Hi, a lot of our packing customers still stack cartons by hand at the end of the line, and they can't find people to do it. I want a cobot palletizing workstation: robot, controls and operator screen on one base, delivered complete. It serves two pallets, so one fills while the other is swapped. Payload is 30 kg including the gripper. Pallets are 1,200 x 1,200 x 140 mm and the stack goes to 2,400 mm including the pallet. The smallest carton is 400 x 300 x 150 mm. We need six cartons a minute. Some infeed tracks slope by up to 10° and come in from any side, and the gripper still has to lie flat on the carton.

Customers bring their own vacuum gripper, about 150 mm high, on an ISO 9409-1-63-4-M6 face, and they have air at 0.6 MPa. Power is a 220 V single-phase 32 A socket. Without pallets and arm, the station must fit on 2.0 x 1.4 m of floor. It arrives by fork truck, so keep it under 600 kg. Drilling the floor is fine. It works indoors, with cardboard dust about. People walk up to it, so the safety functions must reach PL d, category 3. Sites add their own scanners or light curtains.

We'd build about 200 a year. I'd like to sell it for around $45,000, which means a build cost near $25,000. How it's made and who makes it is up to you.

---

**What the far corner of a 2,400 mm stack asks**

The pallets stand on the floor, one on each side, with their inner edges 450 mm from the base axis. The worst carton lies in the far rear corner. Its centre is 1,500 mm sideways and 413 mm back, so 1,556 mm from the axis. The tool runs 136 mm beside the arm's central plane, which leaves 1,550 mm for the arm to cover.

The wrist axis lies 448 mm above the carton's top: 104 to the tool flange, 194 of spacer stub and 150 of gripper. It must therefore work from 738 mm (first layer) to 2,848 mm (last layer).

**Why the arm rides on a column**

The links are 930 and 900 mm, so the arm reaches 1,830 mm. On a fixed pedestal the best shoulder height is midway, at 1,793 mm. The corners then need √(1,550² + 1,055²) = 1,875 mm, which is too far. The straight arm would also cross the pallet's inner edge at about 2,100 mm, where the layer below already stands at 2,250 mm. An arm long enough to arch over the stack needs a larger shoulder drive.

I lift the arm by 500 mm instead, with the shoulder at 1,635 to 2,135 mm. The low corner needs 1,791 mm and the high one 1,706 mm. At the top the elbow can point upward, and the upper arm clears a full stack's inner edge by about 35 mm at the worst corner.

**A narrow base that doesn't tip**

A base plate under both pallets would be 900 + 2 x 1,200 = 3,300 mm wide. The base is therefore a 480 mm deck on two cross members. Orange guide bars locate the pallets; each comes off with four screws, so a bent one is easily replaced and forks can pass under the deck.

Base, column and cabinets weigh about 420 kg and act about 0.4 m from the tipping line: 420 x 9.81 x 0.4 = 1.65 kNm. The shoulder's peak torque is 1.53 kNm, which is too close for full speed. Using the spare 100 kg as ballast adds only 0.4 kNm, so I use six M12 floor anchors, which the site supplies. Two hold the front brackets. Four pass through hollow jack screws in the rear member, so their preload goes straight to the floor and doesn't bend the frame.

**Six joints from three drive sizes**

Five axes keep a tool plumb. Sloping infeeds from any side need a sixth, the forearm roll. Six tailored drives would mean 200 of each a year; three sizes used twice give 400 of each, with only some gear ratios differing, which serves the price.

Each drive has a frameless 48 V motor, a strain wave gear, a crossed roller bearing, a brake and two encoders round a hollow shaft. Rated torque is motor torque x ratio x 0.8.

- Base: 680 Nm. It carries no weight about its axis. The payload's inertia is 30 x 1.83² = 100 kg m², to which the arm adds.
- Shoulder: 8.5 x 160 x 0.8 = 1,088 Nm. The payload takes 30 x 9.81 x 1.83 = 539 Nm. With the arm's own weight I estimate 1,020 Nm, still to be tested.
- Elbow: 480 Nm, of which the payload takes 294 x 0.9 = 265 Nm.
- Forearm roll: 400 Nm against 294 x 0.14 = 41 Nm with the tool plumb. It is oversized because it shares the elbow's size.
- Wrist pitch and tool turn: 96 Nm each. With the load's centre 0.55 m below the wrist, a 10° tilt takes 294 x 0.55 x sin 10° = 28 Nm.

Twelve M8 screws clamp each large output. At 22 kN each and a friction of 0.15 they hold 12 x 22,000 x 0.15 x 0.054 = 2,140 Nm, above the 1,530 Nm peak.

**A lift that must not drop**

Column, arm and load weigh about 183 kg, or 1.8 kN. A belt lift would be simple, but a broken belt would drop them. I use a 32 x 10 ball screw, with a belt only between motor and screw. The 3.2 Nm servo gives 3.2 x 2.4 x 2π / 0.010 x 0.85 = 4.1 kN. An 8 Nm brake on the screw itself holds 8 x 2π / 0.010 = 5.0 kN if that belt fails.

At 3,000 rpm the column moves at 208 mm/s, so a full stroke up and down takes 4.8 s of the 10 s cycle. A 5 mm lead would take 9.6 s.

The column is a 254 mm square tube on two size 30 rails with four blocks. The blocks are 183 mm apart in height, so the shoulder's peak loads each with 1,530 / (2 x 0.183) = 4.2 kN. The column's seats are milled after welding. The mast is ground as a loose plate and screwed between its cheeks, so no weld bends it.

**Shapes that 200 a year can pay for**

The foot and six joint housings are seven hollow shapes, 200 of each a year. Dies for seven castings don't fit the price, and milling them from solid wastes most of the metal. They are sand cast in A356 with 4.5 to 9 mm walls and machined at the seats. The links are aluminium tubes, bonded and cross-screwed into turned collars. The payload stresses the forearm tube's end by about 294 x 746 / 17,000 = 13 MPa.

Caps are moulded in flame-retardant ABS, 400 of each size. Base and lift are cut and welded from S235 tube and plate, and the cabinets are folded from 1.52 mm sheet. Drive parts are turned from aluminium, with rotor shafts and cable tubes in steel. Motors, gears, bearings, brakes, encoders, rails, ball screw and switchgear are bought.

**Power, air and stops**

The socket gives 220 x 32 = 7.0 kW. The station is rated at 6.7 kW, and the controller keeps the joints within a 5 kW, 48 V supply. Cables and air rise through a drag chain to one plug at the arm's foot. Power and bus continue through the hollow joints. An air hose and a control line run outside to a vacuum ejector near the wrist.

A safety controller watches all seven axes and takes the site's scanners, gate and further stop buttons through three rear sockets; an open socket counts as tripped. Every brake closes by spring. A battery, key selector and hold-to-run button free one arm joint at a time without mains.

Caps seal on foam, and the two fan-cooled joints breathe through filters.

**Building it and taking it apart**

The order is base, lift frame and column; then the enclosure goes down over the column, followed by foot, chain, rear wall and console. Each drive is stacked on the link that it turns against, and its housing goes over it. The arm's supply separates at the foot's plug. A link with its housings comes off by the ring screws under the caps.

**Check against the brief**

- Payload 30 kg: to be tested. By estimate the shoulder has only 6% of its rated torque in hand at full reach, so the controller must slow the arm there, which isn't in the model yet; its torque over a full cycle must be worked out.
- Stack of 2,400 mm with the smallest carton: not yet met. By geometry the arm reaches the worst corner at both ends of the lift, with about 35 mm between the upper arm and a full stack. The shoulder's cap sweeps a radius of about 402 mm, so cartons must not overhang the pallet's inner edge. Guide bars at 410 mm would leave a gap of only 8 mm, and a stack that is struck can fall on someone. At 450 mm the gap is 450 - 402 = 48 mm; a 2,260 mm load that leans by 1° takes 2,260 x tan 1° = 39 mm of it. How far real stacks lean and bulge has still to be measured before release. If they need more, the bars must move further out, for which the arm has 1,830 - 1,791 = 39 mm of reach left. The same lean takes about 29 of the upper arm's 35 mm; there the lift needs more stroke, as moved bars don't help. The model doesn't have a place for the bars that measured stacks confirm.
- Filling one pallet during the other's swap: not shown. A person in the warning field slows the tool to 250 mm/s, 2.5 m in 10 s, and the protective field stops it; both must be laid out for the swap.
- Six cartons a minute: to be tested.
- 10° infeed: met, 28 of 96 Nm. The wrist can't hold a full load level: 294 x 0.298 = 88 Nm is used up by the stub's end.
- Tool face: met, four M6 on a 63 mm circle at the stub's end.
- Air: not shown. The regulator suits 0.6 MPa; the ejector's suction must be worked out.
- Arm, controls and screen on one base: met, all stand on the 480 mm deck.
- Floor space: met, 1,803 x 1,240 mm over the brackets, of 2,000 x 1,400.
- Mass under 600 kg: met by estimate, about 500 kg.
- 32 A socket: to be tested. The station is rated at 6.7 kW against 7.0 kW, which leaves little in hand when arm and lift both work at full power. Losses and power factor must be added up; above 32 A the arm's share must shrink.
- Dust: to be tested. Open, the enclosure's rear vents and the 7 mm gap round the column would let cardboard dust onto the rails and the ball screw. A filter mat inside the rear wall covers the vents, and a brush seal on the lid closes the gap. Round the drag chain 7 - 4 = 3 mm stay open inside the lid's edge trim; the test must show that little dust enters there and that the cabinets still stay cool.
- PL d, category 3: not shown. The safety controller is rated for it; the whole chain down to the brakes must be calculated, then tested.
- Cost: not costed; parts and labour must be priced against $25,000. Shared drive sizes, sand castings, tube links and folded sheet serve it.
- Arm and lift run only on the floor anchors. Without them the shoulder's peak leaves 1.65 - 1.53 = 0.12 kNm against tipping. The safety controller therefore gives arm and lift no drive power until the fitter has tightened all six anchors and confirmed them there. It can't sense a move, so it asks again at every switch-on, and the station must be switched off before an anchor is loosened.

design.py (build123d, millimetres) builds the pieces and their assembly, and ends with product, the parts list, where each made piece names the folder of its shop programs. Its other words: bodies: what moves as one, the first standing still; joins: how the copies of a body hold; joints: a tree, each at 0 in the pose drawn; stops: copies that meet at the end of a range; couples: gears, screws, belts and cables; cables: drawn only; order: each copy with the way it comes from, and how far; show: about six seconds of the product at work; bends: pressed aside as the other moves; carries: the load of its use; yearly: how many are made in a year; spec: the ratings, loads, sizes and flows of such a product; drives: what moves each axis; tools: tool points with their payload. Part 1 of 6:

FILE: design.py
"""Cobot palletizing workstation: a six-axis 30 kg arm on a lifting column, with console and base."""

from collections import defaultdict, namedtuple
from functools import cache
from math import acos, asin, atan2, cos, degrees, hypot, pi, radians, sin, sqrt, tan
from types import SimpleNamespace

from build123d import *

# The origin is on the floor under the base axis; +x points to the console. Tube and plate have inch stock sizes.

# ---------------------------------------------------------------- base
FLOOR_GAP = 15
TUBE_WALL, TUBE_CORNER, PLATE = 4.76, 9.5, 4.76
EDGE_BREAK = 0.4  # on cut edges that a hand meets
CROSS_W, CROSS_H = 152.4, 101.6
REAR_CROSS_L, FRONT_CROSS_L = 1240, 900  # the front one's ends set the guide bars, 48 outside the sweep of the shoulder's cap
DECK_REAR, DECK_FRONT, DECK_W = -765, 965, 480
DECK_TUBE_W, DECK_TUBE_H = 50.8, 101.6
DECK_INSET = 8
DECK_L, DECK_X = DECK_FRONT - DECK_REAR, (DECK_FRONT + DECK_REAR) / 2
CROSS_TOP = FLOOR_GAP + CROSS_H
FRAME_TOP = CROSS_TOP + DECK_TUBE_H
DECK_TOP = FRAME_TOP + PLATE
REAR_CROSS_X, FRONT_CROSS_X = DECK_REAR + CROSS_W / 2, DECK_FRONT - CROSS_W / 2
BOLSTER_W, BOLSTER_T, BOLSTER_XS = 76.2, 19.05, (-215, 130)  # under the lift
LIFT_BOLT_YS = (-165, -70, 70, 165)
REAR_FOOT, FRONT_FOOT = (-673, 585), (912, 280)
# The station stands by itself, but its drives get power only once six M12 floor anchors are confirmed, which the site supplies:
# one in each floor bracket, and four socket screws that drop through the rear member's upper holes. Each of the four clamps a hollow jack screw
# straight onto the floor; the jacks are run down and locked after levelling, so the anchors' preload bends nothing.
ANCHOR_D, ANCHOR_XS, ANCHOR_Y = 15, (-734, -673), 523
ANCHOR_BLOCK, ANCHOR_BLOCK_Y = (130, 116), 554  # welded into each end of the rear member
JACK_M, JACK_BORE, JACK_L, JACK_AF, JACK_FOOT_T, JACK_NUT_T = 20, 13, 48, 30, 4, 10
FOOT_SLOT = (64, 24)
GUIDE_Y, GUIDE_Z, GUIDE_W, GUIDE_H, GUIDE_WALL = FRONT_CROSS_L / 2, 60, 31.75, 63.5, 3.18
GUIDE_PLATE_W, GUIDE_SCREW_Y, GUIDE_SCREW_PITCH = 70, GUIDE_Y - 57, 36
GUIDE_L = DECK_L - 2 * CROSS_W - 2 * PLATE
TAB_Y, TAB_W, TAB_H, TAB_L, TAB_BEND = 355, 100, 90, 54, 4.76
TAB_SCREW_Z, TAB_SCREW_PITCH, TAB_SLOT, TAB_CORNER, TAB_ANCHOR = 60, 62, (28, 13.5), 15, 34
PAD_T, PAD_H, PAD_Z = 19.05, 50.8, 65
SENSOR_X, SENSOR_HOLE, GROMMET_D = -540, (560, 0), 22  # pallet sensors, facing the corner block that every pallet has at the rear member

# ---------------------------------------------------------------- lift, inside the enclosure
STROKE, OVERTRAVEL, LIMIT_TRIP = 500, 15, 8  # the limit sensors and then the buffers lie beyond both ends of the stroke
THICK, MEDIUM_PLATE, THIN_PLATE = 15.88, 12.7, 6.35
SEAT_STOCK, SEAT_T, COLUMN_FLOOR_T = 19.05, 15.6, 12.4  # the column's three seats lose 3.5 each when they are milled, after welding and stress relief
LIFT_BASE_REAR, LIFT_BASE_FRONT, LIFT_BASE_W = -260, 225, 424
LIFT_FLOOR = DECK_TOP + THICK
COLUMN_W, COLUMN_BOTTOM, COLUMN_TOP = 254, 416, 1400
CARRIAGE_W, CARRIAGE_TOP = 384, 700
CARRIAGE_FACE = COLUMN_W / 2 + SEAT_T
RAIL_Y, RAIL_W, RAIL_H, RAIL_Z, RAIL_L, RAIL_PITCH = 160, 28, 26, 340, 880, 80  # size 30 profile rail
BLOCK_W, BLOCK_L, BLOCK_RISE, BLOCK_HOLES, BLOCK_ZS = 60, 97, 45, 40, (467, 650)
MAST_X, MAST_W, MAST_TOP, MAST_STOCK, MAST_T = CARRIAGE_FACE + BLOCK_RISE, 390, 1222, 19.05, 18.1
MAST_WINDOWS = ((430, 885), (1010, 1160))
MAST_SCREW_ZS, MAST_SCREW_YS, DATUM_ZS, DATUM_D = range(270, 1200, 130), (-160, 0, 160), (420, 780, 1140), 6
MAST_WINDOW_W, DUCT_Y, DUCT_Z, DUCT_D = 200, 105, 272, 44  # power passes on the far side, signals on the near one
CHEEK_TOE, CHEEK_TIP = 55, 85
TONGUE_W, TONGUE_X = 100, MAST_X - 6
STOP_W, STOP_L, BUFFER_D, BUFFER_H, STOP_SCREW_PITCH = 38.1, 80, 25, 15, 56
COLUMN_UNDERSIDE = COLUMN_BOTTOM - COLUMN_FLOOR_T
STOP_ZS = (COLUMN_UNDERSIDE - OVERTRAVEL - BUFFER_H - STOP_W / 2, COLUMN_BOTTOM + STROKE + OVERTRAVEL + BUFFER_H + STOP_W / 2)
LIMIT_Y, LIMIT_ZS, LIMIT_D, LIMIT_L, LIMIT_NUT_T = -35, (COLUMN_UNDERSIDE - LIMIT_TRIP, COLUMN_BOTTOM + STROKE + LIMIT_TRIP), 12, 35, 4
POST_D, POST_H, POST_XS, POST_Y = 31.75, 46, (-130, 60), 152
DRIVE_Z = LIFT_FLOOR + POST_H
DRIVE_TOP = DRIVE_Z + MEDIUM_PLATE
MOTOR_X, MOTOR_W, MOTOR_L, MOTOR_PILOT, MOTOR_PCD, MOTOR_SHAFT = -214.5, 80, 190, 70, 90, 19  # 80 frame servo
MOTOR_PLATE, MOTOR_PLATE_T, TENSION_SCREWS, TENSION_TRAVEL = (100, 176), 9.53, (60, 140), 7  # the motor slides to tension the belt
BALL_SCREW_D, LEAD, BALL_SCREW_TOP = 32, 10, 1005
NUT_D, NUT_FLANGE_D, NUT_FLANGE_T, NUT_L, NUT_PCD = 50, 80, 14, 90, 65  # DIN 69051 flange nut
NUT_BORE, NUT_FITTING, NUT_LINE_X = NUT_D + 0.5, (8, 12), -80  # its grease port is in the flange's rim, under the column's floor
SUPPORT_PILOT, SUPPORT_PCD, SUPPORT_H, JOURNAL_D, SCREW_END_D = 63, 80, 38, 25, 20
LIFT_BRAKE_D, LIFT_BRAKE_H, LIFT_DISC_D, END_WASHER = 100, 26, 66, (28, 3)
BELT_PITCH, MOTOR_TEETH, SCREW_TEETH, BELT_W, PULLEY_Z, PULLEY_W = 5, 25, 60, 20, 250, 24  # HTD 5M
# The drag chain is of the closed kind. Of its 30 links, one beside the fixed end link is still straight when the column meets the upper buffer.
CHAIN_W, CHAIN_T, CHAIN_R, CHAIN_PITCH, CHAIN_LOOP_Z, CHAIN_FIXED_Z = 90, 40, 75, 46, 620, 975
CHAIN_LID, CHAIN_LAP, CHAIN_PIVOT_D, CHAIN_WINDOW, TRIM = 4, (3, 1.5), 18, 7, 4  # the trim leaves 3 round the chain, too little for a finger

# ---------------------------------------------------------------- pedestal
COVER_W, COVER_H, COVER_Z, COVER_SCREWS = 170, 116, 1311, (142, 92)  # stays above the brush seal even on the lower buffer
BRACKET_REAR, BRACKET_FRONT, BRACKET_W, BRACKET_H, BRACKET_WALL, BRACKET_CAP_T = -314, -100, 127, 63.5, 3.18, 3.04
SPACER_W, SPACER_T, BRACKET_SCREW_X, BRACKET_SCREW_Y = 25.4, 9.525, -113, 42
BRACKET_Z = COLUMN_TOP + SPACER_T
FOOT_W, FOOT_T, FOOT_H, FOOT_D, FOOT_BOLTS = 196, 24, 119, 188, 160
FOOT_WALL, FOOT_ROOF, FOOT_PORT_Z = 9, 20, 49
ARM_PLUG_Z, ARM_PLUG_M, ARM_PLUG_D, ARM_PLUG_L, ARM_SOCKET_L = 45, 36, 41, 46, 12  # inside the chain bracket
FOOT_EARTH, BRACKET_EARTH = (-62, -20), (-285, 30)
FOOT_PIN_D, FOOT_PIN_L, FOOT_PINS = 8, 20, ((88, 58), (-88, -58))
GREASE_BLOCK, GREASE_SCREW_X, GREASE_Y, GREASE_HOLE = (76, 44, 30), 32, 70, 16  # behind the column's cover

# ---------------------------------------------------------------- cabinets
SHEET, BEND_R = 1.52, 1.52
CABINET_W, CABINET_TOP = 450, 1233
CABINET_H, INSIDE_W = CABINET_TOP - DECK_TOP, CABINET_W - 2 * SHEET
ENCLOSURE_REAR, ENCLOSURE_FRONT, ENCLOSURE_FLANGE, LID_WINDOW = -355, 236, 45, COLUMN_W + 14
BRUSH_W, BRUSH_T, BRUSH_PLAY = 12, 3, 0.2  # brush seal on the lid, round the column
PANEL_SCREW_Y, PANEL_SCREW_ZS = 196, (300, 730, 1160)
SILL_W, SILL_T, SILL_X, SILL_SCREW_Y, ANCHOR_BAR_H = 60, 3.04, -315, 150, 50
CONSOLE_REAR, CONSOLE_FRONT, CONSOLE_CORNER, SLOPE_X, SLOPE = ENCLOSURE_FRONT, 955, 40, 628, 45
FRONT_TOP = CABINET_TOP - (CONSOLE_FRONT - SHEET - SLOPE_X) * tan(radians(SLOPE))
FLOOR_SCREWS = [(x, y) for x in (330, 830) for y in (-140, 140)]
DOOR_X, DOOR_Z, OPENING_W, OPENING_H, DOOR_GAP, DOOR_DEPTH = 580, 617, 584, 674, 4, 23.2
DOOR_W, DOOR_H = OPENING_W - 2 * DOOR_GAP, OPENING_H - 2 * DOOR_GAP
JAMB, JAMB_T, GASKET_T, GASKET_W = 31.75, 3.18, 10, 16
HINGE_IN, HINGE_DEEP, HINGE_D = 8, 8, 4  # concealed pins
DOOR_SWING, STAY_R, STAY_W, STAY_LEG = 105, 80, 30, (30, 280, 25)
LOCK_X, LOCK_Z, LOCK_W, LOCK_H, LOCK_T, SPINDLE_RISE, LOCK_SCREWS = 816, 610, 30, 130, 8, 42, (-48, 12)
SCREEN_W, SCREEN_H, SCREEN_S, SCREEN_CUT, SCREEN_DEPTH, GLASS = 355, 278, 176, (338, 261), 48, (304, 228)
BUTTON_S, BUTTON_PITCH, BUTTON_HOLE = 397, 83, 22.3  # IEC 60947-5-1 panel hole
LAMP_X, LAMP_Y, LAMP_D = 460, 100, 50
FAN_AT, FAN_CUT, FAN_EAR, SWITCH_AT = (350, 1090), 124, 4, (560, 1060)  # far side
PANEL_W, PANEL_H, PANEL_T, PANEL_STAND, PANEL_SCREWS = 520, 610, 4.76, 20, (496, 586)
DIN_Z, DIN_L, DIN_GAP = 225, 490, 1.5  # TS 35 x 7.5 rail
RELEASE_SWITCH_AT, RELEASE_BUTTON_AT, BATTERY_X, BATTERY, BATTERY_EAR = (660, 1000), (730, 1000), 720, (110, 200, 70), 15  # brake release, on the far side and the floor
GUARD_Y, GUARD_ZS, GUARD_M, GUARD_STEM = -150, (320, 360, 400), 16, 14  # sockets for the safeguards in the rear wall
INLET_Y, INLET_Z, REGULATOR_Y, REGULATOR_Z, AIR_HOLE = 105, 272, 40, 560, (140, 450)  # rear wall

# ---------------------------------------------------------------- arm
BASE_ANGLE, SHOULDER_ANGLE, ELBOW_ANGLE = 12, 40, 104
UPPER_ARM, FOREARM = 930, 900
SEAM_SLOPE, SEAM_KINK, STEP_RISE = 22, 0.37, 5
FIT, BOND, PRESS, LEAD_IN, PILOT_L, CAST_STOCK = 0.04, 0.08, 0.03, 0.5, 4, 2.5
RUN_GAP, SLIDE, SPIGOT_L = 1, 0.03, 2  # the gap lies between a housing's mouth and the link that it turns against
BALL_W, THIN_BALL_W, SHIM_T, END_PLAY, ROTOR_STEP = 7, 4, 1, 0.05, 4  # 68 and 67 series ball bearings
RING_SEAT, RING_T, READ_GAP, READER_T, END_COVER_T, BOARD_GAP, LEAD_WINDOW = 3, 6, 0.8, 2.5, 5, 2.5, 12  # encoders and end cover
SEAL_SPIGOT, GROOVE_AT, SEAL_LEAD, SQUEEZE = 4.5, 2.3, (0.4, 1.1), 0.2  # O-rings of the gear's grease chamber
BRAKE_ANGLE, ENCODER_ANGLE, LEAD_SLOT, LEAD_GROMMET_L = 90, -90, 4.763, 5  # where their leads leave the end cover
DIAMOND_LAND, DIAMOND_WAIST = 0.2, 0.75  # of the head's diameter, on the pin that clocks a drive's stack
DIAMOND_OVER, DIAMOND_UNDER, DIAMOND_SUNK = 0.02, 0.01, 0.1  # its shank is p6, its head g6, and its shoulder lies under the gear case's face
COVER_FIT = 0.08  # the cover's rim springs a little once it is slotted
FAN_W, FAN_T, FAN_HOLES = 80, 10, 71.5
FILTER_T, FILTER_BORE, FILTER_HUB, MAT_T = 10, 72, 34, 5
SEAM_GAP, SEAM_FOAM = 1, 1.5  # gasket under a cap, squeezed and free
VENT_ANGLES, VENT_W, VENT_H, VENT_MAT_T = (135, 150, 165), 18, 9, 2.5  # filtered outlets for the fans' air


def joint_size(**sizes):
    """A joint size, with the heights of its stack above the output face."""
    s = SimpleNamespace(**sizes)
    s.z_roller = s.disc + RUN_GAP
    s.z_case = s.z_roller + s.roller_w
    s.z_hub = s.z_case + 1
    s.z_spline = s.z_hub + s.cup_l
    s.z_plate = s.z_spline + s.spline_w
    s.z_front = s.z_plate + 2
    s.z_motor = s.z_plate + 5
    s.z_shelf = s.z_motor + s.flange_t
    s.z_heads = s.z_shelf + s.shelf_t
    s.z_stack = s.z_front + BALL_W + 1 + s.winding
    s.z_rear = s.z_stack + s.stack_l + s.winding + 1.5
    s.z_brake = s.z_rear + BALL_W + SHIM_T + 1.5
    s.z_ring = s.z_brake + s.brake_l + 1
    s.z_reader = s.z_ring + RING_T + READ_GAP
    s.z_cover = s.z_reader + READER_T
    s.z_end = s.z_cover + END_COVER_T
    s.z_board = s.z_end + BOARD_GAP
    s.z_pillar = s.z_heads + s.pillar_l
    s.kink = SEAM_KINK * s.r
    return s


# The first line of each size is the outside
LARGE = joint_size(
    r=94, mouth_r=93, bulge=34, step=30, branch_z=116, rim=228, top=280, cap_edge=16,
    wall=6, end_wall=16, shelf_t=11, cap_wall=3, pillar_r=78, pillar_angle=60, pillar_m=4, pillar_l=145, pillar_af=7,
    pilot_d=70, out_pcd=108, out_m=8, out_n=12, out_l=45, disc=16, flange_d=152, cord=1.5, groove_w=2, pin_d=8, pin_r=46, pin_l=20,
    hub_d=90, split_d=130, roller_w=22, gear_d=170, spigot_d=136, ring_pcd=150, ring_m=8, ring_n=12, ring_l=110, tie_m=6, tie_l=90, stack_pin_angle=120, stack_pin_d=6, stack_pin_l=50,
    boss_d=80, boss_bore=40, boss_t=8, boss_pcd=60, boss_m=14, boss_l=25, cup_d=127, cup_l=41, spline_w=22,
    shaft_d=50, shaft_bore=36, ball_d=65, tube_d=31.75, tube_wall=2, journal_d=30, thin_ball_d=37, seal_d=41.28, seal_w=4.8,
    stator_d=115, rotor_d=74, stack_l=50, winding=9, case_d=127, flange_t=7, core_d=4.5, lead_r=85, riser_r=71, power_d=6.5, bus_d=4,
    brake_d=84, brake_l=22, brake_r=38, brake_screw_l=25, cover_bore=108, cover_r=58.5, cover_screw_l=45, small_m=4, spacer_r=47, spacer_n=4, lead_d=3)
MEDIUM = joint_size(
    r=80, mouth_r=73, bulge=34, step=45, branch_z=128, rim=215, top=263, cap_edge=14,
    wall=5, end_wall=15, shelf_t=9, cap_wall=3, pillar_r=64, pillar_angle=60, pillar_m=4, pillar_l=145, pillar_af=7,
    pilot_d=52, out_pcd=85, out_m=8, out_n=8, out_l=40, disc=16, flange_d=120, cord=1.5, groove_w=2, pin_d=6, pin_r=38, pin_l=16,
    hub_d=66, split_d=104, roller_w=18, gear_d=135, spigot_d=109, ring_pcd=120, ring_m=6, ring_n=12, ring_l=90, tie_m=5, tie_l=75, stack_pin_angle=120, stack_pin_d=5, stack_pin_l=40,
    boss_d=64, boss_bore=32, boss_t=7, boss_pcd=48, boss_m=10, boss_l=20, cup_d=102, cup_l=34, spline_w=17,
    shaft_d=40, shaft_bore=29, ball_d=52, tube_d=25.4, tube_wall=1.6, journal_d=25, thin_ball_d=32, seal_d=31.75, seal_w=3.2,
    stator_d=94, rotor_d=60, stack_l=38, winding=8, case_d=106, flange_t=6, core_d=3.8, lead_r=72, riser_r=67, power_d=6.5, bus_d=4,
    brake_d=80, brake_l=22, brake_r=36, brake_screw_l=25, cover_bore=86, cover_r=48, cover_screw_l=45, small_m=4, spacer_r=47, spacer_n=4, lead_d=3)
SMALL = joint_size(
    r=48, mouth_r=47, bulge=22, step=27, branch_z=80, rim=143, top=184, cap_edge=7,
    wall=4.5, end_wall=12, shelf_t=7, cap_wall=2.5, pillar_r=38, pillar_angle=45, pillar_m=3, pillar_l=100, pillar_af=5,
    pilot_d=34, out_pcd=53, out_m=4, out_n=10, out_l=30, disc=11, flange_d=75, cord=1, groove_w=1.3, pin_d=4, pin_r=22, pin_l=12,
    hub_d=42, split_d=65, roller_w=12, gear_d=85, spigot_d=68, ring_pcd=75, ring_m=4, ring_n=8, ring_l=60, tie_m=4, tie_l=50, stack_pin_angle=135, stack_pin_d=3, stack_pin_l=30,
    boss_d=40, boss_bore=20, boss_t=4, boss_pcd=30, boss_m=6, boss_l=14, cup_d=62, cup_l=24, spline_w=10,
    shaft_d=25, shaft_bore=18, ball_d=37, tube_d=15.875, tube_wall=1.2, journal_d=15, thin_ball_d=21, seal_d=20.64, seal_w=2.4,
    stator_d=60, rotor_d=38, stack_l=26, winding=6, case_d=66, flange_t=4, core_d=2.2, lead_r=60.5, riser_r=38.5, power_d=3, bus_d=3.2,
    brake_d=50, brake_l=15, brake_r=22, brake_screw_l=16, cover_bore=52, cover_r=29.5, cover_screw_l=40, small_m=3, spacer_r=29.5, spacer_n=3, lead_d=2.2)

# A housing: its joint size, how far its branch reaches, the branch's radii at the axis and at its end, the blend, the size that the branch is made for,
# and whether it ends in a socket for that joint's drive or in a face for a collar.
Housing = namedtuple("Housing", "size reach root_r end_r blend mate socket")
BASE_HOUSING = Housing(LARGE, 106, 90, 91, 8, LARGE, True)
SHOULDER_HOUSING = Housing(LARGE, 150, 89, 74, 10, MEDIUM, False)
ELBOW_HOUSING = Housing(MEDIUM, 98, 75, 73, 8, MEDIUM, False)
WRIST_HOUSING = Housing(SMALL, 60, 44, 45, 5, SMALL, False)
ROLL_HOUSING, TOOL_HOUSING = ELBOW_HOUSING._replace(socket=True), WRIST_HOUSING._replace(socket=True)

UPPER_D, UPPER_WALL, FLUTES, FLUTE_R, FLUTE_DEPTH = 118, 5, 8, 12, 5
FORE_D, FORE_WALL = 82.55, 4.76
UPPER_END_D, FORE_END_D, BOND_LINE = 117, 81.5, 0.1  # the tubes' turned ends
# A collar: radius at its face, height of that rim, radius of its lip, where the lip begins, its length, its floor, the tube's end, the cross screw.
Collar = namedtuple("Collar", "r rim lip_r lip length floor tube_d cross_m")
ARM_COLLAR = Collar(74, 8, 65, 38, 58, 12, UPPER_END_D, 6)
FORE_COLLAR = Collar(72, 14, 47, 46, 70, 26, FORE_END_D, 5)
WRIST_COLLAR = Collar(46, 6, 47, 20, 50, 8, FORE_END_D, 5)
CROSS_SCREW_IN, CROSS_SCREWS, CROSS_SCREW_L = 10, 4, 12
UPPER_TUBE_L = UPPER_ARM - SHOULDER_HOUSING.reach - ELBOW_HOUSING.reach - 2 * ARM_COLLAR.floor
FORE_TUBE_L = FOREARM - MEDIUM.branch_z - WRIST_HOUSING.reach - FORE_COLLAR.floor - WRIST_COLLAR.floor
TOOL_D, TOOL_T, TOOL_PCD, TOOL_RECESS, TOOL_DOWEL = 92, 24, 63, 40, 6  # ISO 9409-1-63-4-M6
STUB_L, STUB_D, STUB_FLANGE, STUB_PLATE, STUB_DOME, STUB_FILLET, CENTRE_HOLE = 194, 32, (84, 19), (88, 10), 3, 5, 2.5
GRIPPER_TURN, KEY_HOLE_D = 22.5, 9  # the gripper's pattern is turned clear of the holes for the hexagon key
HOSE_D, CLIP_W, CLIP_T, CLIP_RISE, CLIP_EYE, CLIP_TONGUE = 12, 38, 24, 35, 28, (26, 20, 4)
BAND_W, BAND_T, HOSE_GAP = 14, 0.7, 6.3
TIE_AT, TIE_R, TIE_W, TIE_T, TIE_TAIL, TIE_ANGLE = 205, 13.8, 3.6, 1.2, 150, -50
SADDLE_L, SADDLE_W, SADDLE_H, SADDLE_START, SADDLE_BAND, EJECTOR = 220, 56, 16, 62, 62, (110, 30, 20)
EJECTOR_AT, EJECTOR_SCREWS, TIE_X = 62, 90, FORE_D / 2 + SADDLE_H + 0.2 + TIE_T + TIE_R
ELBOW_STEM, ELBOW_MOUTH = 24, 16  # push-in elbow at the ejector's air inlet
BOARD_T = 1.6
# A board: radius, stretch to the rear, centre hole, the pitch of the motor's three poles, and the places of its sockets
Board = namedtuple("Board", "r stretch hole pitch tube_power branch_power tube_bus branch_bus motor encoder brake fan")
DRIVE_BOARD = Board(58, 0, 36, 13.5, (26, 0), None, (37, -10), (42, 10), (-25.5, 0), (0, -42), (0, 42), (51, -1))
WRIST_BOARD = Board(34, 22, 19, 3.5, (-9, -26), (15, 0), (-17, 23), (21, -13), (-38, 0), (0, 23), (21, 11), None)
POLE_R, POLE_ANGLE, TERMINAL_W, TERMINAL_H, TRUNK_LUG_T, TRUNK_BARREL = 44, 65, 10, 6.5, 1.2, 7.5  # screw terminals of the drive board
TERMINAL_PIN_PITCH, TERMINAL_PIN_D, PLUG_PIN_D = 4.435, 1.85, 1.8
PLUG_H, PLUG_T, PLUG_PITCH, SIGNAL_PLUG_H = 17.5, 5.2, 5, 7.5  # XT30, MR30 and JST GH, mated
HEAT_PAD_X, HEAT_PAD = -40.5, (17, 38)  # under the bridge
NOTCH_W, GLAND_L = 24, 75
STAY_POST, STAY_BAR, STAY_TONGUE, STAY_TIE_Z, BUS_NEST = (8, 20), (8, 5), (3.5, 8, 26), -20, 4  # strain relief of the trunk above a hollow shaft
GRIP_T, GRIP_DEEP, GRIP_TIGHT, GRIP_SLIT = 6, 4.5, 0.4, 1  # and in the bore of a link

# ---------------------------------------------------------------- holes and other common features
PITCH = {3: 0.5, 4: 0.7, 5: 0.8, 6: 1, 8: 1.25, 10: 1.5, 12: 1.75, 14: 2, 16: 2, 20: 1.5, 22: 1, 32: 1.5, 36: 1.5}
CORE = {3: 2.5, 4: 3.3, 5: 4.2, 6: 5, 8: 6.8, 10: 8.5, 12: 10.2, 14: 12, 16: 14, 20: 18.5, 32: 30.5, 36: 34.5}
CLEAR = {3: 3.4, 4: 4.5, 5: 5.5, 6: 6.6, 8: 9, 10: 11, 12: 13.5, 14: 15.5, 16: 17.5, 20: 22}
HEAD = {3: 5.5, 4: 7, 5: 8.5, 6: 10, 8: 13, 10: 16, 12: 18, 14: 21, 16: 24}
TAPPING_CORE, INSERT_D, RIVET_NUT_D, RIVET_NUT_L, STUD_D = 2.7, 5, 11, 16, 5
UP, DOWN = (0, 0, 1), (0, 0, -1)
ON_FLOOR = (Align.CENTER, Align.CENTER, Align.MIN)
Hole = namedtuple("Hole", "at along d depth tap thread sink ream blind", defaults=(0, 0, 0, False, False))


def tapped(at, along, m, thread, through=False):
    """A tapped hole; a blind one is drilled three pitches deeper than its thread."""
    return Hole(at, along, CORE[m], thread if through else thread + 3 * PITCH[m], m, thread, blind=not through)


def reamed(at, along, d, depth, through=False):
    """A dowel's hole; a blind one is drilled 1 deeper than the dowel goes."""
    return Hole(at, along, d, depth + (not through), ream=True, blind=not through)


def moved(holes, plane):
    """Holes given in a plane's coordinates."""
    return [h._replace(at=tuple(plane.from_local_coords(h.at)), along=tuple(plane.from_local_coords(h.along) - plane.origin)) for h in holes]


def circle_of(pcd, count, start=None):
    """A bolt circle; its holes straddle the x axis unless a start angle is given."""
    angles = [radians((180 / count if start is None else start) + 360 * k / count) for k in range(count)]
    return [(pcd / 2 * cos(a), pcd / 2 * sin(a)) for a in angles]


def polar(r, angle, z):
    return (r * cos(radians(angle)), r * sin(radians(angle)), z)


def grid_of(across, along):
    return [(x * across / 2, y * along / 2) for x in (-1, 1) for y in (-1, 1)]


def revolved(profile, at=Plane.XY):
    """The solid that an (r, z) outline sweeps about the z axis of a plane."""
    return at * Solid.revolve(Face(Wire.make_polygon([(r, 0, z) for r, z in profile])), 360, Axis.Z)


def ring(bore, outside, z0, z1):
    return [(bore / 2, z0), (outside / 2, z0), (outside / 2, z1), (bore / 2, z1)]


def bores(holes):
    """The room that each hole takes, threads at their major diameter."""
    rooms = []
    for h in holes:
        r, mouth = h.d / 2, (h.tap or h.d) / 2
        side = [(h.sink / 2, -1), (h.sink / 2, 0), (mouth, h.sink / 2 - mouth)] if h.sink else [(mouth, -0.01)]
        if h.tap and h.blind:
            side += [(mouth, h.thread), (r, h.thread), (r, h.depth)]
        else:
            side += [(mouth, h.depth)]
        rooms.append(revolved([(0, side[0][1]), *side, (0, h.depth + h.blind * r * tan(radians(31)))], Plane(h.at, z_dir=h.along)))
    return rooms


def turned(profile, holes=(), groove=()):
    """A piece revolved from its half section, then drilled."""
    with BuildPart() as piece:
        with BuildSketch(Plane.XZ):
            Polygon(*profile, align=None)
            if groove:
                Polygon(*groove, align=None, mode=Mode.SUBTRACT)
        revolve(axis=Axis.Z)
        if holes:
            add(bores(holes), mode=Mode.SUBTRACT)
    return piece.part


def plate(outline, thickness, holes=(), edges=()):
    """A flat piece on z = 0, then drilled. edges: the faces, UP and DOWN, whose outer edge is broken."""
    with BuildPart() as piece:
        extrude(outline, thickness, dir=UP)
        for side in edges:
            chamfer(piece.faces().sort_by(Axis((0, 0, 0), side))[-1].outer_wire().edges(), EDGE_BREAK)
        if holes:
            add(bores(holes), mode=Mode.SUBTRACT)
    return piece.part


def broken(profile, *corners, size=LEAD_IN):
    """The outline with a chamfer at each of the numbered corners."""
    out = []
    for k, p in enumerate(profile):
        if k not in corners:
            out.append(p)
            continue
        for q in (profile[k - 1], profile[(k + 1) % len(profile)]):
            length = hypot(q[0] - p[0], q[1] - p[1])
            out.append((p[0] + (q[0] - p[0]) * size / length, p[1] + (q[1] - p[1]) * size / length))
    return out


def threads_of(holes):
    return [{"male": False, "d": h.tap, "pitch": PITCH[h.tap], "from": list(h.at), "to": list(Vector(h.at) + Vector(h.along) * h.thread)} for h in holes if h.tap]


# ---------------------------------------------------------------- standard parts
KEY = {3: 2.5, 4: 3, 5: 4, 6: 5, 8: 6, 10: 8, 12: 10, 14: 12, 16: 14}
BUTTON_HEAD = {3: (5.7, 1.65), 4: (7.6, 2.2), 5: (9.5, 2.75), 6: (10.5, 3.3)}
CAPTIVE_WASHER = {4: (8, 0.8), 6: (11, 1.6), 8: (15, 1.6)}
WASHER = {8: (8.4, 24, 2), 10: (10.5, 20, 2), 12: (13, 24, 2.5)}


@cache
def screw(standard, m, length):
    """ISO 4762 cap, ISO 7380 button or ISO 10642 countersunk screw."""
    r, tip = m / 2, min(0.12 * m, 0.6)
    if standard == "ISO4762":
        head, top, key = [(r, 0), (HEAD[m] / 2, 0), (HEAD[m] / 2, 0.9 * m), (HEAD[m] / 2 - 0.09 * m, m)], m, KEY[m]
    elif standard == "ISO7380":
        d, top = BUTTON_HEAD[m]
        head, key = [(r, 0), (d / 2, 0), (d / 2, 0.15 * top), (0.45 * d, 0.4 * top), (0.21 * d, top)], 0.62 * m
    else:
        head, top, key = [(r, -0.62 * m), (1.12 * m, 0)], 0, 0.62 * m
    with BuildPart() as piece:
        add(revolved([(0, -length), (r - tip, -length), (r, tip - length), *head, (0, top)]))
        with BuildSketch(Plane.XY.offset(top)):
            RegularPolygon(key / 2, 6, major_radius=False)
        extrude(amount=-(0.55 if standard == "ISO4762" else 0.35) * m, mode=Mode.SUBTRACT)
    return piece.part


@cache
def washer(m):
    bore, outside, thickness = WASHER[m]
    return turned(ring(bore, outside, 0, thickness))


@cache
def dowel(d, length):
    return turned(broken(ring(0, d, 0, length), 1, 2, size=0.1 * d))


def diamond_pin(s):
    """The round shank is pressed in, and shut in by the circular spline; of the thinner head only two lands are left, which lie along y"""
    shank_r, r, land = (s.pin_d + DIAMOND_OVER) / 2, (s.stack_pin_d - DIAMOND_UNDER) / 2, s.stack_pin_d * DIAMOND_LAND / 2
    shoulder, flank = stack_pin_depth(s) - DIAMOND_SUNK, [(land, sqrt(r**2 - land**2)), (r * DIAMOND_WAIST, 0)]
    with BuildPart() as piece:
        add(revolved(broken([(0, 0), (shank_r, 0), (shank_r, shoulder), (r, shoulder), (r, s.stack_pin_l), (0, s.stack_pin_l)], 1, 4, size=0.1 * s.stack_pin_d)))
        with BuildSketch(Plane.XY.offset(shoulder)):
            Polygon(*flank, (s.pin_d, 0), (s.pin_d, r), (land, r), align=None)
            mirror(about=Plane.XZ)
            mirror(about=Plane.YZ)
        extrude(amount=s.stack_pin_l, dir=UP, mode=Mode.SUBTRACT)
    return piece.part


@cache
def nut(bore, across, height):
    with BuildPart() as piece:
        with BuildSketch():
            RegularPolygon(across / 2, 6, major_radius=False)
            Circle(bore / 2, mode=Mode.SUBTRACT)
        extrude(amount=height)
    return piece.part


@cache
def spacer(m, across, length, stud):
    """Hexagon spacer on z = 0, with a stud below and a tapped hole above."""
    with BuildPart() as piece:
        with BuildSketch():
            RegularPolygon(across / 2, 6, major_radius=False)
        extrude(amount=length)
        with BuildSketch():
            Circle(m / 2)
        extrude(amount=-stud)
        with BuildSketch(Plane.XY.offset(length)):
            Circle(m / 2)
        extrude(amount=-min(length - 2, 12), mode=Mode.SUBTRACT)
    return piece.part


@cache
def bush(hole, length, wall):
    """Nylon edge bush: its sleeve below z = 0, its rounded lip above."""
    with BuildPart() as piece:
        add(revolved([(hole / 2 - wall, -length), (hole / 2, -length), (hole / 2, 0), (hole / 2 + 1, 0), (hole / 2 + 1, 1.5), (hole / 2 - wall, 1.5)]))
        fillet(piece.edges().filter_by(GeomType.CIRCLE).group_by(Axis.Z)[-1].sort_by(SortBy.RADIUS)[0], 1.2)
    return piece.part


def spacer_threads(m, length, stud):
    return [male(m, 0, -stud), female(m, length, max(2, length - 12))]


def male(m, z0, z1, pitch=None):
    return {"male": True, "d": m, "pitch": pitch or PITCH[m], "from": [0, 0, z0], "to": [0, 0, z1]}


def female(m, z0, z1, pitch=None):
    return {**male(m, z0, z1, pitch), "male": False}


# ---------------------------------------------------------------- joint housings and caps
# A joint is drawn with its output face on z = 0, its cap above and its branch along +x.
def oval(s, inset=0, z=0):
    """The section of a housing: round in front, drawn out at the rear for the cables."""
    with BuildSketch(Plane.XY.offset(z)) as section:
        with Locations((-s.bulge / 2, 0)):
            SlotCenterToCenter(s.bulge, 2 * (s.r - inset))
    return section.sketch


def seam_z(s, x):
    return s.rim - max(s.kink - x, 0) * tan(radians(SEAM_SLOPE))


def beyond_seam(s, side, lift=0, reach=200):
    """All that lies above (1) or below (-1) the seam between housing and cap, or a copy of it that much higher."""
    line = [(x, seam_z(s, x) + lift) for x in (-reach, s.kink, reach)]
    outline = [*line, (reach, s.rim + side * reach), (-reach, s.rim + side * reach)]
    return Solid.extrude(Face(Wire.make_polygon([(x, -reach, z) for x, z in outline])), (0, 2 * reach, 0))


def branch_plane(h, x=0):
    return Plane((x, 0, h.size.branch_z), x_dir=UP, z_dir=(1, 0, 0))


def branch_r(h, x):
    return h.root_r + (h.end_r - h.root_r) * x / h.reach


def skirt_r(s):
    return (s.gear_d - RUN_GAP) / 2


def socket_profile(s, z=0, way=1):
    """The skirt of a link, from outside to inside. It centres a drive's output flange and lies within the mouth of that joint's housing, as a labyrinth"""
    skirt = broken([(skirt_r(s), 0), (skirt_r(s), s.disc), (s.flange_d / 2, s.disc), (s.flange_d / 2, 0)], 1, 2)
    return [(r, z + way * height) for r, height in skirt]


def face_holes(s, thread, through=False, face=Plane.XY):
    """The bolt circle in the face of a link, and the dowel that clocks a collar or gives an axis its zero."""
    return moved([tapped((x, y, 0), DOWN, s.out_m, thread, through) for x, y in circle_of(s.out_pcd, s.out_n)] + [reamed((s.pin_r, 0, 0), DOWN, s.pin_d, s.pin_l / 2)], face)


def link_thread(s):
    """What a joint's output screws need of thread in the link."""
    return s.out_l - roller_screw_z(s) + 2 * PITCH[s.out_m]


def roller_screw_z(s):
    return s.z_case - s.out_m - 0.5


def housing_skin(h, stock=0):
    """Barrel and branch, blended, with that much stock on the three machined ends."""
    s = h.size
    far, top, mouth, end = s.r + s.bulge + 1, s.rim + stock, RUN_GAP - stock, h.reach + stock + h.mate.disc * (h.socket and stock > 0)
    with BuildPart() as skin:
        extrude(oval(s, z=mouth), top - mouth)
        add(revolved([(0, mouth), (s.mouth_r - (s.r - s.mouth_r) * stock / (s.step - STEP_RISE - RUN_GAP), mouth), (s.r, s.step - STEP_RISE), (far, s.step), (far, top), (0, top)]), mode=Mode.INTERSECT)
        add(revolved([(0, 1), (branch_r(h, 1), 1), (branch_r(h, end), end), (0, end)], branch_plane(h) * Rot(0, 0, 180)))
        fillet([e for e in skin.edges() if e.geom_type == GeomType.BSPLINE and e.center().X > 0], h.blend)
    return skin.part


def housing_room(h, stock=0):
    """The cored inside: oval room, branch and bore, less the shelf that the drive is screwed to."""
    s = h.size
    floor, seat, top = s.step + s.wall, s.gear_d / 2 - stock, s.rim + 10
    inner = h.reach - h.mate.end_wall
    with BuildPart() as room:
        extrude(oval(s, s.wall, floor), top - floor)
        add(revolved([(0, 1), (branch_r(h, 1) - s.wall - 1, 1), (branch_r(h, inner) - s.wall - 1, inner), (0, inner)], branch_plane(h) * Rot(0, 0, 180)))
        add(revolved([(0, -10), (2 * s.r, -10), (2 * s.r, floor), (0, floor)]), mode=Mode.SUBTRACT)
        add(revolved([(0, s.z_shelf), (2 * s.r, s.z_shelf), (2 * s.r, s.z_heads), (0, s.z_heads)]), mode=Mode.SUBTRACT)
        with BuildSketch(Plane.XY.offset(floor)):  # window in the shelf, between the rear pillars
            add(oval(s, s.wall))
            Rectangle(4 * s.r, 2 * pillar_places(s)[1][1] - 4 * s.pillar_m, align=(Align.MAX, Align.CENTER), mode=Mode.INTERSECT)
            Circle(s.gear_d / 2 + s.wall + 1, mode=Mode.SUBTRACT)
        extrude(amount=s.z_heads - floor)
        add(revolved(ring(0, s.gear_d + 2 * s.wall + 2, s.z_plate - 5 if s.z_plate - 5 > floor + 8 else floor, s.z_shelf)), mode=Mode.SUBTRACT)
        if stock:
            add(revolved(ring(0, shelf_pad_d(s), s.z_heads, s.z_heads + stock)), mode=Mode.SUBTRACT)
        if s.z_heads > s.branch_z:  # the cables reach the branch through a notch in the shelf
            with Locations((0, 0, s.z_shelf - 3)):
                Box(inner, NOTCH_W, s.shelf_t + 7, align=(Align.MIN, Align.CENTER, Align.MIN))
        with Locations((0, 0, s.z_shelf - CAST_STOCK - 1)):  # the motor's lead passes this notch as the housing is lowered over the drive
            Box(s.gear_d / 2 - CAST_STOCK - 0.5, 3 * core_pitch(s) + 2, s.shelf_t + 2 * CAST_STOCK + 2, align=(Align.MAX, Align.CENTER, Align.MIN))
            with PolarLocations(0.5, 2, BRAKE_ANGLE):  # and the leads of brake and encoder pass these
                Box(s.gear_d / 2 - CAST_STOCK - 1, LEAD_WINDOW, s.shelf_t + 2 * CAST_STOCK + 2, align=(Align.MIN, Align.CENTER, Align.MIN))
        add(revolved([(0, -10), (seat, -10), (seat, s.z_shelf - stock), (shelf_bore(s) / 2 - stock, s.z_shelf - stock), (shelf_bore(s) / 2 - stock, s.z_heads + 5), (0, s.z_heads + 5)]))
    return room.solids().sort_by(SortBy.VOLUME)[-1]


def shelf_bore(s):
    return s.case_d + 1


def shelf_pad_d(s):
    return s.ring_pcd + CAPTIVE_WASHER[s.ring_m][0] + 1


def core_pitch(s):
    return s.core_d + 1.5


def pillar_places(s):
    front, side = circle_of(2 * s.pillar_r, 1, s.pillar_angle)[0]
    return [(x, y) for x in (front, -front - s.bulge) for y in (-side, side)]


def pillar_stud(s):
    return 1.5 * s.pillar_m + 0.5


CLIP_X, CLIP_SCREW_PITCH = -CLIP_T / 2 - 2, 56


def housing_holes(h):
    s, mate = h.size, h.mate
    face = branch_plane(h, h.reach)
    holes = ring_holes(s, s.z_heads, s.shelf_t)
    holes += [tapped((x, y, s.z_heads), DOWN, s.pillar_m, s.shelf_t, True) for x, y in pillar_places(s)]
    holes += face_holes(mate, mate.end_wall + 3 * PITCH[mate.out_m], face=face)
    if h is SHOULDER_HOUSING:
        holes += [tapped((CLIP_X, -s.r, s.branch_z + k * CLIP_SCREW_PITCH / 2), (0, 1, 0), 5, s.wall, True) for k in (-1, 1)]
    return holes


def housing(h):
    s, mate = h.size, h.mate
    pilot, inner = mate.pilot_d / 2, h.reach - mate.end_wall
    with BuildPart() as piece:
        add(housing_skin(h))
        add(beyond_seam(s, 1), mode=Mode.SUBTRACT)
        add(housing_room(h), mode=Mode.SUBTRACT)
        add(revolved([(0, RUN_GAP - 1), (s.gear_d / 2 + 2, RUN_GAP - 1), (s.gear_d / 2 - 1, RUN_GAP + 2), (0, RUN_GAP + 2)]), mode=Mode.SUBTRACT)  # lead-in
        if h.socket:
            add(revolved(socket_profile(mate, h.reach), branch_plane(h)))
        add(revolved([(0, inner - 2), (pilot - CAST_STOCK, inner - 2), (pilot - CAST_STOCK, inner - 0.5), (pilot, inner - 0.5), (pilot, h.reach - LEAD_IN), (pilot + LEAD_IN + 1, h.reach + 1), (0, h.reach + 1)],
                     branch_plane(h)), mode=Mode.SUBTRACT)
        add(bores(housing_holes(h)), mode=Mode.SUBTRACT)
    return piece.part


def make_base_housing():
    return housing(BASE_HOUSING)


def make_shoulder_housing():
    return housing(SHOULDER_HOUSING)


def make_elbow_housing():
    return housing(ELBOW_HOUSING)


def make_roll_housing():
    return housing(ROLL_HOUSING)


def make_wrist_housing():
    return housing(WRIST_HOUSING)


def make_tool_housing():
    return housing(TOOL_HOUSING)


CAP_DRAFT = 1


def cap_body(s, wall=0):
    """The cap's outside, or with a wall its inside, before it is cut at the seam."""
    low = seam_z(s, -s.r - s.bulge) - 4
    proud = (s.rim - low) * tan(radians(CAP_DRAFT)) / 2
    with BuildPart() as body:
        extrude(oval(s, wall - proud, low), s.top - wall - low, taper=CAP_DRAFT)
        fillet(body.edges().group_by(Axis.Z)[-1], s.cap_edge - wall)
    return body.part


def cap_bosses(s):
    """Pads under the screw wells, which rest on the pillars."""
    r = HEAD[s.pillar_m] / 2 + 0.5 + 0.7 * s.cap_wall
    pads = [revolved([(0, s.z_pillar), (r, s.z_pillar), (r + 0.3, s.top - 1), (0, s.top - 1)], Plane((x, y, 0))) for x, y in pillar_places(s)]
    return [pad & cap_body(s, s.cap_wall / 2) for pad in pads]


def cap_openings(s):
    """Screw wells; the large cap also has the fan's opening and screw holes."""
    r, well, floor = CLEAR[s.pillar_m] / 2, HEAD[s.pillar_m] / 2 + 0.4, s.z_pillar + s.cap_wall
    cuts = [revolved([(0, s.z_pillar), (r, s.z_pillar), (r + 0.05, floor), (well, floor), (well + 0.2, s.top + 1), (0, s.top + 1)], Plane((x, y, 0))) for x, y in pillar_places(s)]
    if s is LARGE:
        for (x, y), d in [((0, 0), FAN_W - 6), *[(p, 4.5) for p in grid_of(FAN_HOLES, FAN_HOLES)]]:
            cuts.append(revolved([(0, s.top - s.cap_wall), (d / 2, s.top - s.cap_wall), (d / 2 + 0.1, s.top + 1), (0, s.top + 1)], Plane((x - s.bulge / 2, y, 0))))
    return cuts


def cap_vents(s):
    """Notches in the rim of the cap that carries a fan; each is a tooth on the mould's core, which leans over 5 degrees on all sides."""
    notches = []
    for angle in VENT_ANGLES if s is LARGE else ():
        x, y, _ = polar(s.r, angle, 0)
        floor = Plane((x - s.bulge, y, seam_z(s, x - s.bulge) - 6), x_dir=polar(1, angle, 0), z_dir=UP)
        notches.append(Solid.make_loft([floor.offset(z) * Wire.make_rect(deep, w) for z, deep, w in ((0, 14, VENT_W + 2), (VENT_H + 6, 10, VENT_W - 1))]))
    return notches


def cap(s):
    with BuildPart() as piece:
        add(cap_body(s))
        add(cap_body(s, s.cap_wall), mode=Mode.SUBTRACT)
        add(beyond_seam(s, -1, SEAM_GAP), mode=Mode.SUBTRACT)
        add(cap_bosses(s))
        add(cap_openings(s) + cap_vents(s), mode=Mode.SUBTRACT)
    return piece.part


def make_large_cap():
    return cap(LARGE)


def make_medium_cap():
    return cap(MEDIUM)


def make_small_cap():
    return cap(SMALL)


def cap_gasket(s):
    """Foam on the housing's rim, at its free thickness."""
    with BuildPart() as piece:
        extrude(oval(s, 0.2), s.top)
        extrude(oval(s, s.wall), s.top, mode=Mode.SUBTRACT)
        add(beyond_seam(s, -1, reach=300), mode=Mode.SUBTRACT)
        add(beyond_seam(s, 1, SEAM_FOAM), mode=Mode.SUBTRACT)
    return piece.part


def make_joint_fan():
    """Hangs under the cap's roof and draws through the filter above it"""
    with BuildPart() as piece:
        with BuildSketch():
            RectangleRounded(FAN_W, FAN_W, 4)
            Circle(FAN_W / 2 - 3, mode=Mode.SUBTRACT)
            Circle(16)
            with GridLocations(FAN_HOLES, FAN_HOLES, 2, 2):
                Circle(CLEAR[4] / 2, mode=Mode.SUBTRACT)
        extrude(amount=FAN_T)
        with BuildSketch(), PolarLocations(26, 4):
            Rectangle(26, 3)  # struts
        extrude(amount=1.5)
        with Locations((0, 0, 5.5)), PolarLocations(25, 7):
            Box(21, 14, 1, rotation=(25, 0, 0))
    return piece.part


filter_holes = [tapped((x, y, 0), UP, 4, FILTER_T, True) for x, y in grid_of(FAN_HOLES, FAN_HOLES)]


def make_filter_guard():
    with BuildPart() as piece:
        with BuildSketch():
            RectangleRounded(FAN_W, FAN_W, 4)
            Circle(FILTER_BORE / 2, mode=Mode.SUBTRACT)
        extrude(amount=FILTER_T)
        with BuildSketch(Plane.XY.offset(FILTER_T), Plane.XY.offset(2)):  # a grid to each side of the mat
            Circle(FILTER_HUB / 2)
            with PolarLocations((FILTER_BORE + FILTER_HUB) / 4, 4):
                Rectangle((FILTER_BORE - FILTER_HUB) / 2 + 4, 3)
        extrude(amount=-2)
        add(bores(filter_holes), mode=Mode.SUBTRACT)
    return piece.part


def make_filter_mat():
    return turned(ring(0, FILTER_BORE, 2, 2 + MAT_T))


def make_vent_mat():
    """A strip inside the large cap's wall, across its outlets and down to the gasket"""
    s, spread = LARGE, (VENT_ANGLES[0] - 10, VENT_ANGLES[-1] + 10)
    with BuildPart() as piece:
        add(cap_body(s, s.cap_wall))
        add(cap_body(s, s.cap_wall + VENT_MAT_T), mode=Mode.SUBTRACT)
        add([beyond_seam(s, -1, SEAM_GAP), beyond_seam(s, 1, VENT_H + 10)], mode=Mode.SUBTRACT)
        with BuildSketch(), Locations((-s.bulge, 0)):
            Polygon((0, 0), *[polar(2 * s.r, a, 0)[:2] for a in spread], align=None)
        extrude(amount=s.top, mode=Mode.INTERSECT)
    return piece.part


# ---------------------------------------------------------------- inside a joint
# Each drive is stacked on the link that it turns against: every ring is piloted in the next, a diamond pin clocks them, and two tie screws hold them together.
# The pin's lands lie along the bolt circle, so it leaves the centring to the spigots: a hole may lie 0.09 nearer to the axis or further from it.
# One ring of axial screws clamps the roller bearing's inner ring, the output flange and the link face to face. With 22 kN on an M8 and 6 on an M4, at a friction of 0.15,
# the faces carry 2,140, 1,120 and 240 N m without the dowel; the shoulder's peak of 1,530 N m, as tilt on the base, takes 4.7 kN off the worst screw's clamp.
# Four O-rings shut the grease chamber: on the flange's hub, and on the spigots of outer ring, circular spline and bearing plate. The output screws' heads are set in sealant
def groove(s, bore, z):
    """The groove of an O-ring that seals in that bore, about the height z."""
    return ring(bore - 2 * (1 - SQUEEZE) * s.cord, bore + 0.2, z - s.groove_w / 2, z + s.groove_w / 2)


def hub_seal_z(s):
    return s.z_case - 3


def spigot_seal_zs(s):
    """On outer ring, circular spline and bearing plate."""
    return s.z_case + GROOVE_AT, s.z_spline - GROOVE_AT, s.z_plate - GROOVE_AT


def o_ring(s, bore):
    with BuildPart() as piece:
        Torus((bore - s.cord) / 2, s.cord / 2)
    return piece.part


def output_flange_profile(s):
    bore, rim, hub, nose = (s.tube_d + BOND) / 2, (s.flange_d - FIT) / 2, s.hub_d / 2 - 0.005, (s.boss_bore - FIT) / 2
    land, stop = s.split_d / 2 - 2, s.tube_d / 2 - s.tube_wall
    return broken([(stop, 0), (rim, 0), (rim, s.disc), (land, s.disc), (land, s.z_roller), (hub, s.z_roller), (hub, s.z_hub),
                   (nose, s.z_hub), (nose, s.z_hub + 3), (bore, s.z_hub + 3), (bore, tube_foot(s)), (stop, tube_foot(s))], 0, 1, 6, 8, 9)


def tube_foot(s):
    return s.disc / 2

def output_flange_holes(s):
    return ([Hole((x, y, s.z_roller), DOWN, CLEAR[s.out_m], s.z_roller) for x, y in circle_of(s.out_pcd, s.out_n)]
            + [tapped((x, y, s.z_hub), DOWN, s.boss_m, s.boss_l - s.boss_t + 1.5 * PITCH[s.boss_m]) for x, y in circle_of(s.boss_pcd, 8)]
            + [reamed((s.pin_r, 0, 0), UP, s.pin_d + SLIDE, s.pin_l / 2 + 0.5)])


def output_flange_groove(s):
    return groove(s, s.hub_d, hub_seal_z(s))


def output_flange(s):
    return turned(output_flange_profile(s), output_flange_holes(s), output_flange_groove(s))


def tie_places(s):
    return circle_of(s.ring_pcd + 0.4 * (s is SMALL), 2, 90)  # the small size's screw heads just clear the motor case's wall


def stack_pin_at(s, z):
    return polar(s.ring_pcd / 2, s.stack_pin_angle, z)


def stack_pin_depth(s):
    """The pin stands as deep in the gear case as in the housing's shelf."""
    return (s.stack_pin_l - (s.z_shelf - s.z_spline)) / 2


def ring_holes(s, top, depth, pin=True):
    return [Hole((x, y, top), DOWN, CLEAR[s.ring_m], depth) for x, y in circle_of(s.ring_pcd, s.ring_n)] + [reamed(stack_pin_at(s, top), DOWN, s.stack_pin_d + SLIDE, depth, True)] * pin


def tie_holes(s, top, depth, sink=0):
    return [Hole((x, y, top), DOWN, CLEAR[s.tie_m], depth, sink=sink) for x, y in tie_places(s)]


def relieved_r(s):
    """Only the bearing and the circular spline touch the housing's bore."""
    return s.gear_d / 2 - 0.15


def gear_case_profile(s):
    bore, (wider, deep) = s.spigot_d / 2, SEAL_LEAD
    return broken([(bore + wider, s.z_case), (relieved_r(s), s.z_case), (relieved_r(s), s.z_spline), (bore + wider, s.z_spline), (bore, s.z_spline - deep), (bore, s.z_case + deep)], 1, 2)


def gear_case_holes(s):
    length = s.z_spline - s.z_case
    return ring_holes(s, s.z_spline, length, False) + tie_holes(s, s.z_spline, length) + [reamed(stack_pin_at(s, s.z_spline), DOWN, s.pin_d, stack_pin_depth(s))]


def bearing_plate_profile(s):
    rim, spigot, seat, top = relieved_r(s), (s.stator_d - FIT) / 2, s.ball_d / 2, s.z_front + BALL_W
    pilot, clear, low = (s.spigot_d - FIT) / 2, s.cup_d / 2 + 1, s.z_plate - SEAL_SPIGOT
    return broken([(seat - 1.5, s.z_plate), (clear, s.z_plate), (clear, low), (pilot, low), (pilot, s.z_plate), (rim, s.z_plate), (rim, s.z_motor), (spigot, s.z_motor), (spigot, top),
                   (seat, top), (seat, s.z_front), (seat - 1.5, s.z_front)], 3, 5, 6, 8, 9)


def bearing_plate_holes(s):
    return ring_holes(s, s.z_motor, s.z_motor - s.z_plate) + tie_holes(s, s.z_motor, s.z_motor - s.z_plate)


def bearing_plate_groove(s):
    return groove(s, s.spigot_d, spigot_seal_zs(s)[2])


def bearing_plate(s):
    return turned(bearing_plate_profile(s), bearing_plate_holes(s), bearing_plate_groove(s))


def motor_case_profile(s):
    rim, wall, bore, seat, pilot = relieved_r(s), s.case_d / 2, s.stator_d / 2, s.ball_d / 2, (s.cover_bore - COVER_FIT) / 2
    stop, floor, ledge = s.z_stack + s.stack_l, s.z_rear + BALL_W + SHIM_T, s.z_brake - SPIGOT_L
    return broken([(bore, s.z_motor), (rim, s.z_motor), (rim, s.z_shelf), (wall, s.z_shelf), (wall, ledge), (pilot, ledge), (pilot, s.z_brake), (s.shaft_d / 2 + 1, s.z_brake), (s.shaft_d / 2 + 1, floor),
                   (seat, floor), (seat, s.z_rear), (bore - 2.5, s.z_rear), (bore - 2.5, stop), (bore, stop)], 0, 2, 6, 10)


def spacer_places(s):
    return circle_of(2 * s.spacer_r, s.spacer_n)


def brake_places(s):
    return circle_of(2 * s.brake_r, 3)


def cover_places(s):
    return circle_of(2 * s.cover_r, 3, 0)


def lead_z(s):
    return s.z_stack + s.stack_l + s.winding / 2 + 0.5


def motor_case_holes(s):
    ledge = s.z_brake - SPIGOT_L
    return (ring_holes(s, s.z_shelf, s.flange_t) + tie_holes(s, s.z_shelf, s.flange_t, 2.24 * s.tie_m)
            + [tapped((x, y, s.z_brake), DOWN, s.small_m, s.z_brake - s.z_rear, True) for x, y in brake_places(s)]
            + [tapped((x, y, ledge), DOWN, s.small_m, s.cover_screw_l - (s.z_end - ledge) + 1.6 * PITCH[s.small_m]) for x, y in cover_places(s)]
            + [Hole((-s.case_d / 2, k * core_pitch(s), lead_z(s)), (1, 0, 0), round(s.core_d + 0.5, 1), (s.case_d - s.stator_d) / 2 + 3.5) for k in (-1, 0, 1)])


def end_cover_profile(s):
    """Shuts in brake and encoders, carries the cable tube's bearing and is the heat sink of the board."""
    seat, foot, lip = (s.thin_ball_d + SLIDE) / 2, s.z_brake - SPIGOT_L, s.z_end - THIN_BALL_W
    return broken([(s.cover_bore / 2, foot), (s.case_d / 2, foot), (s.case_d / 2, s.z_end), (seat, s.z_end), (seat, lip), (seat - 1, lip), (seat - 1, s.z_cover), (s.cover_bore / 2, s.z_cover)], 0, 3, size=0.3)


def lead_windows(s):
    """Angle and height of the brake's and the encoder's lead."""
    return (BRAKE_ANGLE, s.z_brake + s.brake_l - 5), (ENCODER_ANGLE, s.z_cover - LEAD_WINDOW / 2 - 0.5)


def lead_slot_depth(s):
    return lead_windows(s)[0][1] - LEAD_WINDOW / 3 - (s.z_brake - SPIGOT_L)


def end_cover_holes(s):
    wall, m = (s.case_d - s.cover_bore) / 2, s.small_m
    return ([Hole((x, y, s.z_end), DOWN, CLEAR[m], s.z_end - s.z_brake + SPIGOT_L, sink=2.24 * m) for x, y in cover_places(s)]
            + [tapped((x, y, s.z_end), DOWN, m, 7) for x, y in spacer_places(s)] + [tapped((x, y, s.z_end), DOWN, 3, END_COVER_T, True) for x, y in brake_places(s)]
            + [Hole(polar(s.case_d / 2, angle, z), polar(-1, angle, 0), LEAD_WINDOW, wall + 1) for angle, z in lead_windows(s)])


def end_cover(s):
    """The brake's window is slotted down to the rim, so the cover goes on over the lead."""
    with BuildPart() as piece:
        add(turned(end_cover_profile(s), end_cover_holes(s)))
        with Locations((0, 0, s.z_brake - SPIGOT_L)), PolarLocations(s.case_d / 2, 1, BRAKE_ANGLE):
            Box(s.case_d - s.cover_bore + 2, LEAD_SLOT, lead_slot_depth(s), align=ON_FLOOR, mode=Mode.SUBTRACT)
    return piece.part


def lead_grommet(s):
    """Its slit isn't drawn"""
    return turned(broken(ring(s.lead_d, LEAD_WINDOW + 0.2, -LEAD_GROMMET_L, 0), 1))


def shaft_start(s):
    return s.z_spline + 3


def rotor_shaft_profile(s):
    r, bore, start, end = s.shaft_d / 2, s.shaft_bore / 2, shaft_start(s), s.z_ring + RING_SEAT
    cam, seat, brake, magnet, journal = r - 0.75 + PRESS / 2, r + (ROTOR_STEP - BOND) / 2, r - 0.75 + PRESS / 2, r - 1.5 - SLIDE / 2, r + 0.005
    shoulder = s.z_front + BALL_W
    return broken([(s.seal_d / 2, start), (cam, start), (cam, s.z_plate - 1), (journal, s.z_plate - 1), (journal, shoulder), (r + 1.5, shoulder), (r + 1.5, s.z_stack - 3), (r + 4, s.z_stack - 3),
                   (r + 4, s.z_stack), (seat, s.z_stack), (seat, s.z_rear - 3), (r + 1.5, s.z_rear - 2), (r + 1.5, s.z_rear), (journal, s.z_rear), (journal, s.z_brake + 2),
                   (brake, s.z_brake + 2), (brake, s.z_ring), (magnet, s.z_ring), (magnet, end), (bore, end), (bore, start + s.seal_w), (s.seal_d / 2, start + s.seal_w)], 0, 1, 3, 14, 16, 18, size=0.3)


def output_ring_z(s):
    return s.z_ring + RING_SEAT + 0.5


def cable_tube_profile(s):
    """Hard-chromed and polished where the shaft seal runs, with a 15 degree lead-in for its lip; the upper end takes the output's encoder ring and a bearing."""
    bore, r, journal, foot, top = s.tube_d / 2 - s.tube_wall, s.tube_d / 2, s.journal_d / 2 - 0.005, tube_foot(s), s.z_end + 1
    return broken([(bore, foot), (r - 0.4, foot), (r, foot + 1.5), (r, output_ring_z(s)), (journal, output_ring_z(s)), (journal, top), (bore, top)], 5, size=0.3)


def make_large_output_flange():
    return output_flange(LARGE)


def make_medium_output_flange():
    return output_flange(MEDIUM)


def make_small_output_flange():
    return output_flange(SMALL)


def make_large_gear_case():
    return turned(gear_case_profile(LARGE), gear_case_holes(LARGE))


def make_medium_gear_case():
    return turned(gear_case_profile(MEDIUM), gear_case_holes(MEDIUM))


def make_small_gear_case():
    return turned(gear_case_profile(SMALL), gear_case_holes(SMALL))


def make_large_bearing_plate():
    return bearing_plate(LARGE)


def make_medium_bearing_plate():
    return bearing_plate(MEDIUM)


def make_small_bearing_plate():
    return bearing_plate(SMALL)


def make_large_motor_case():
    return turned(motor_case_profile(LARGE), motor_case_holes(LARGE))


def make_medium_motor_case():
    return turned(motor_case_profile(MEDIUM), motor_case_holes(MEDIUM))
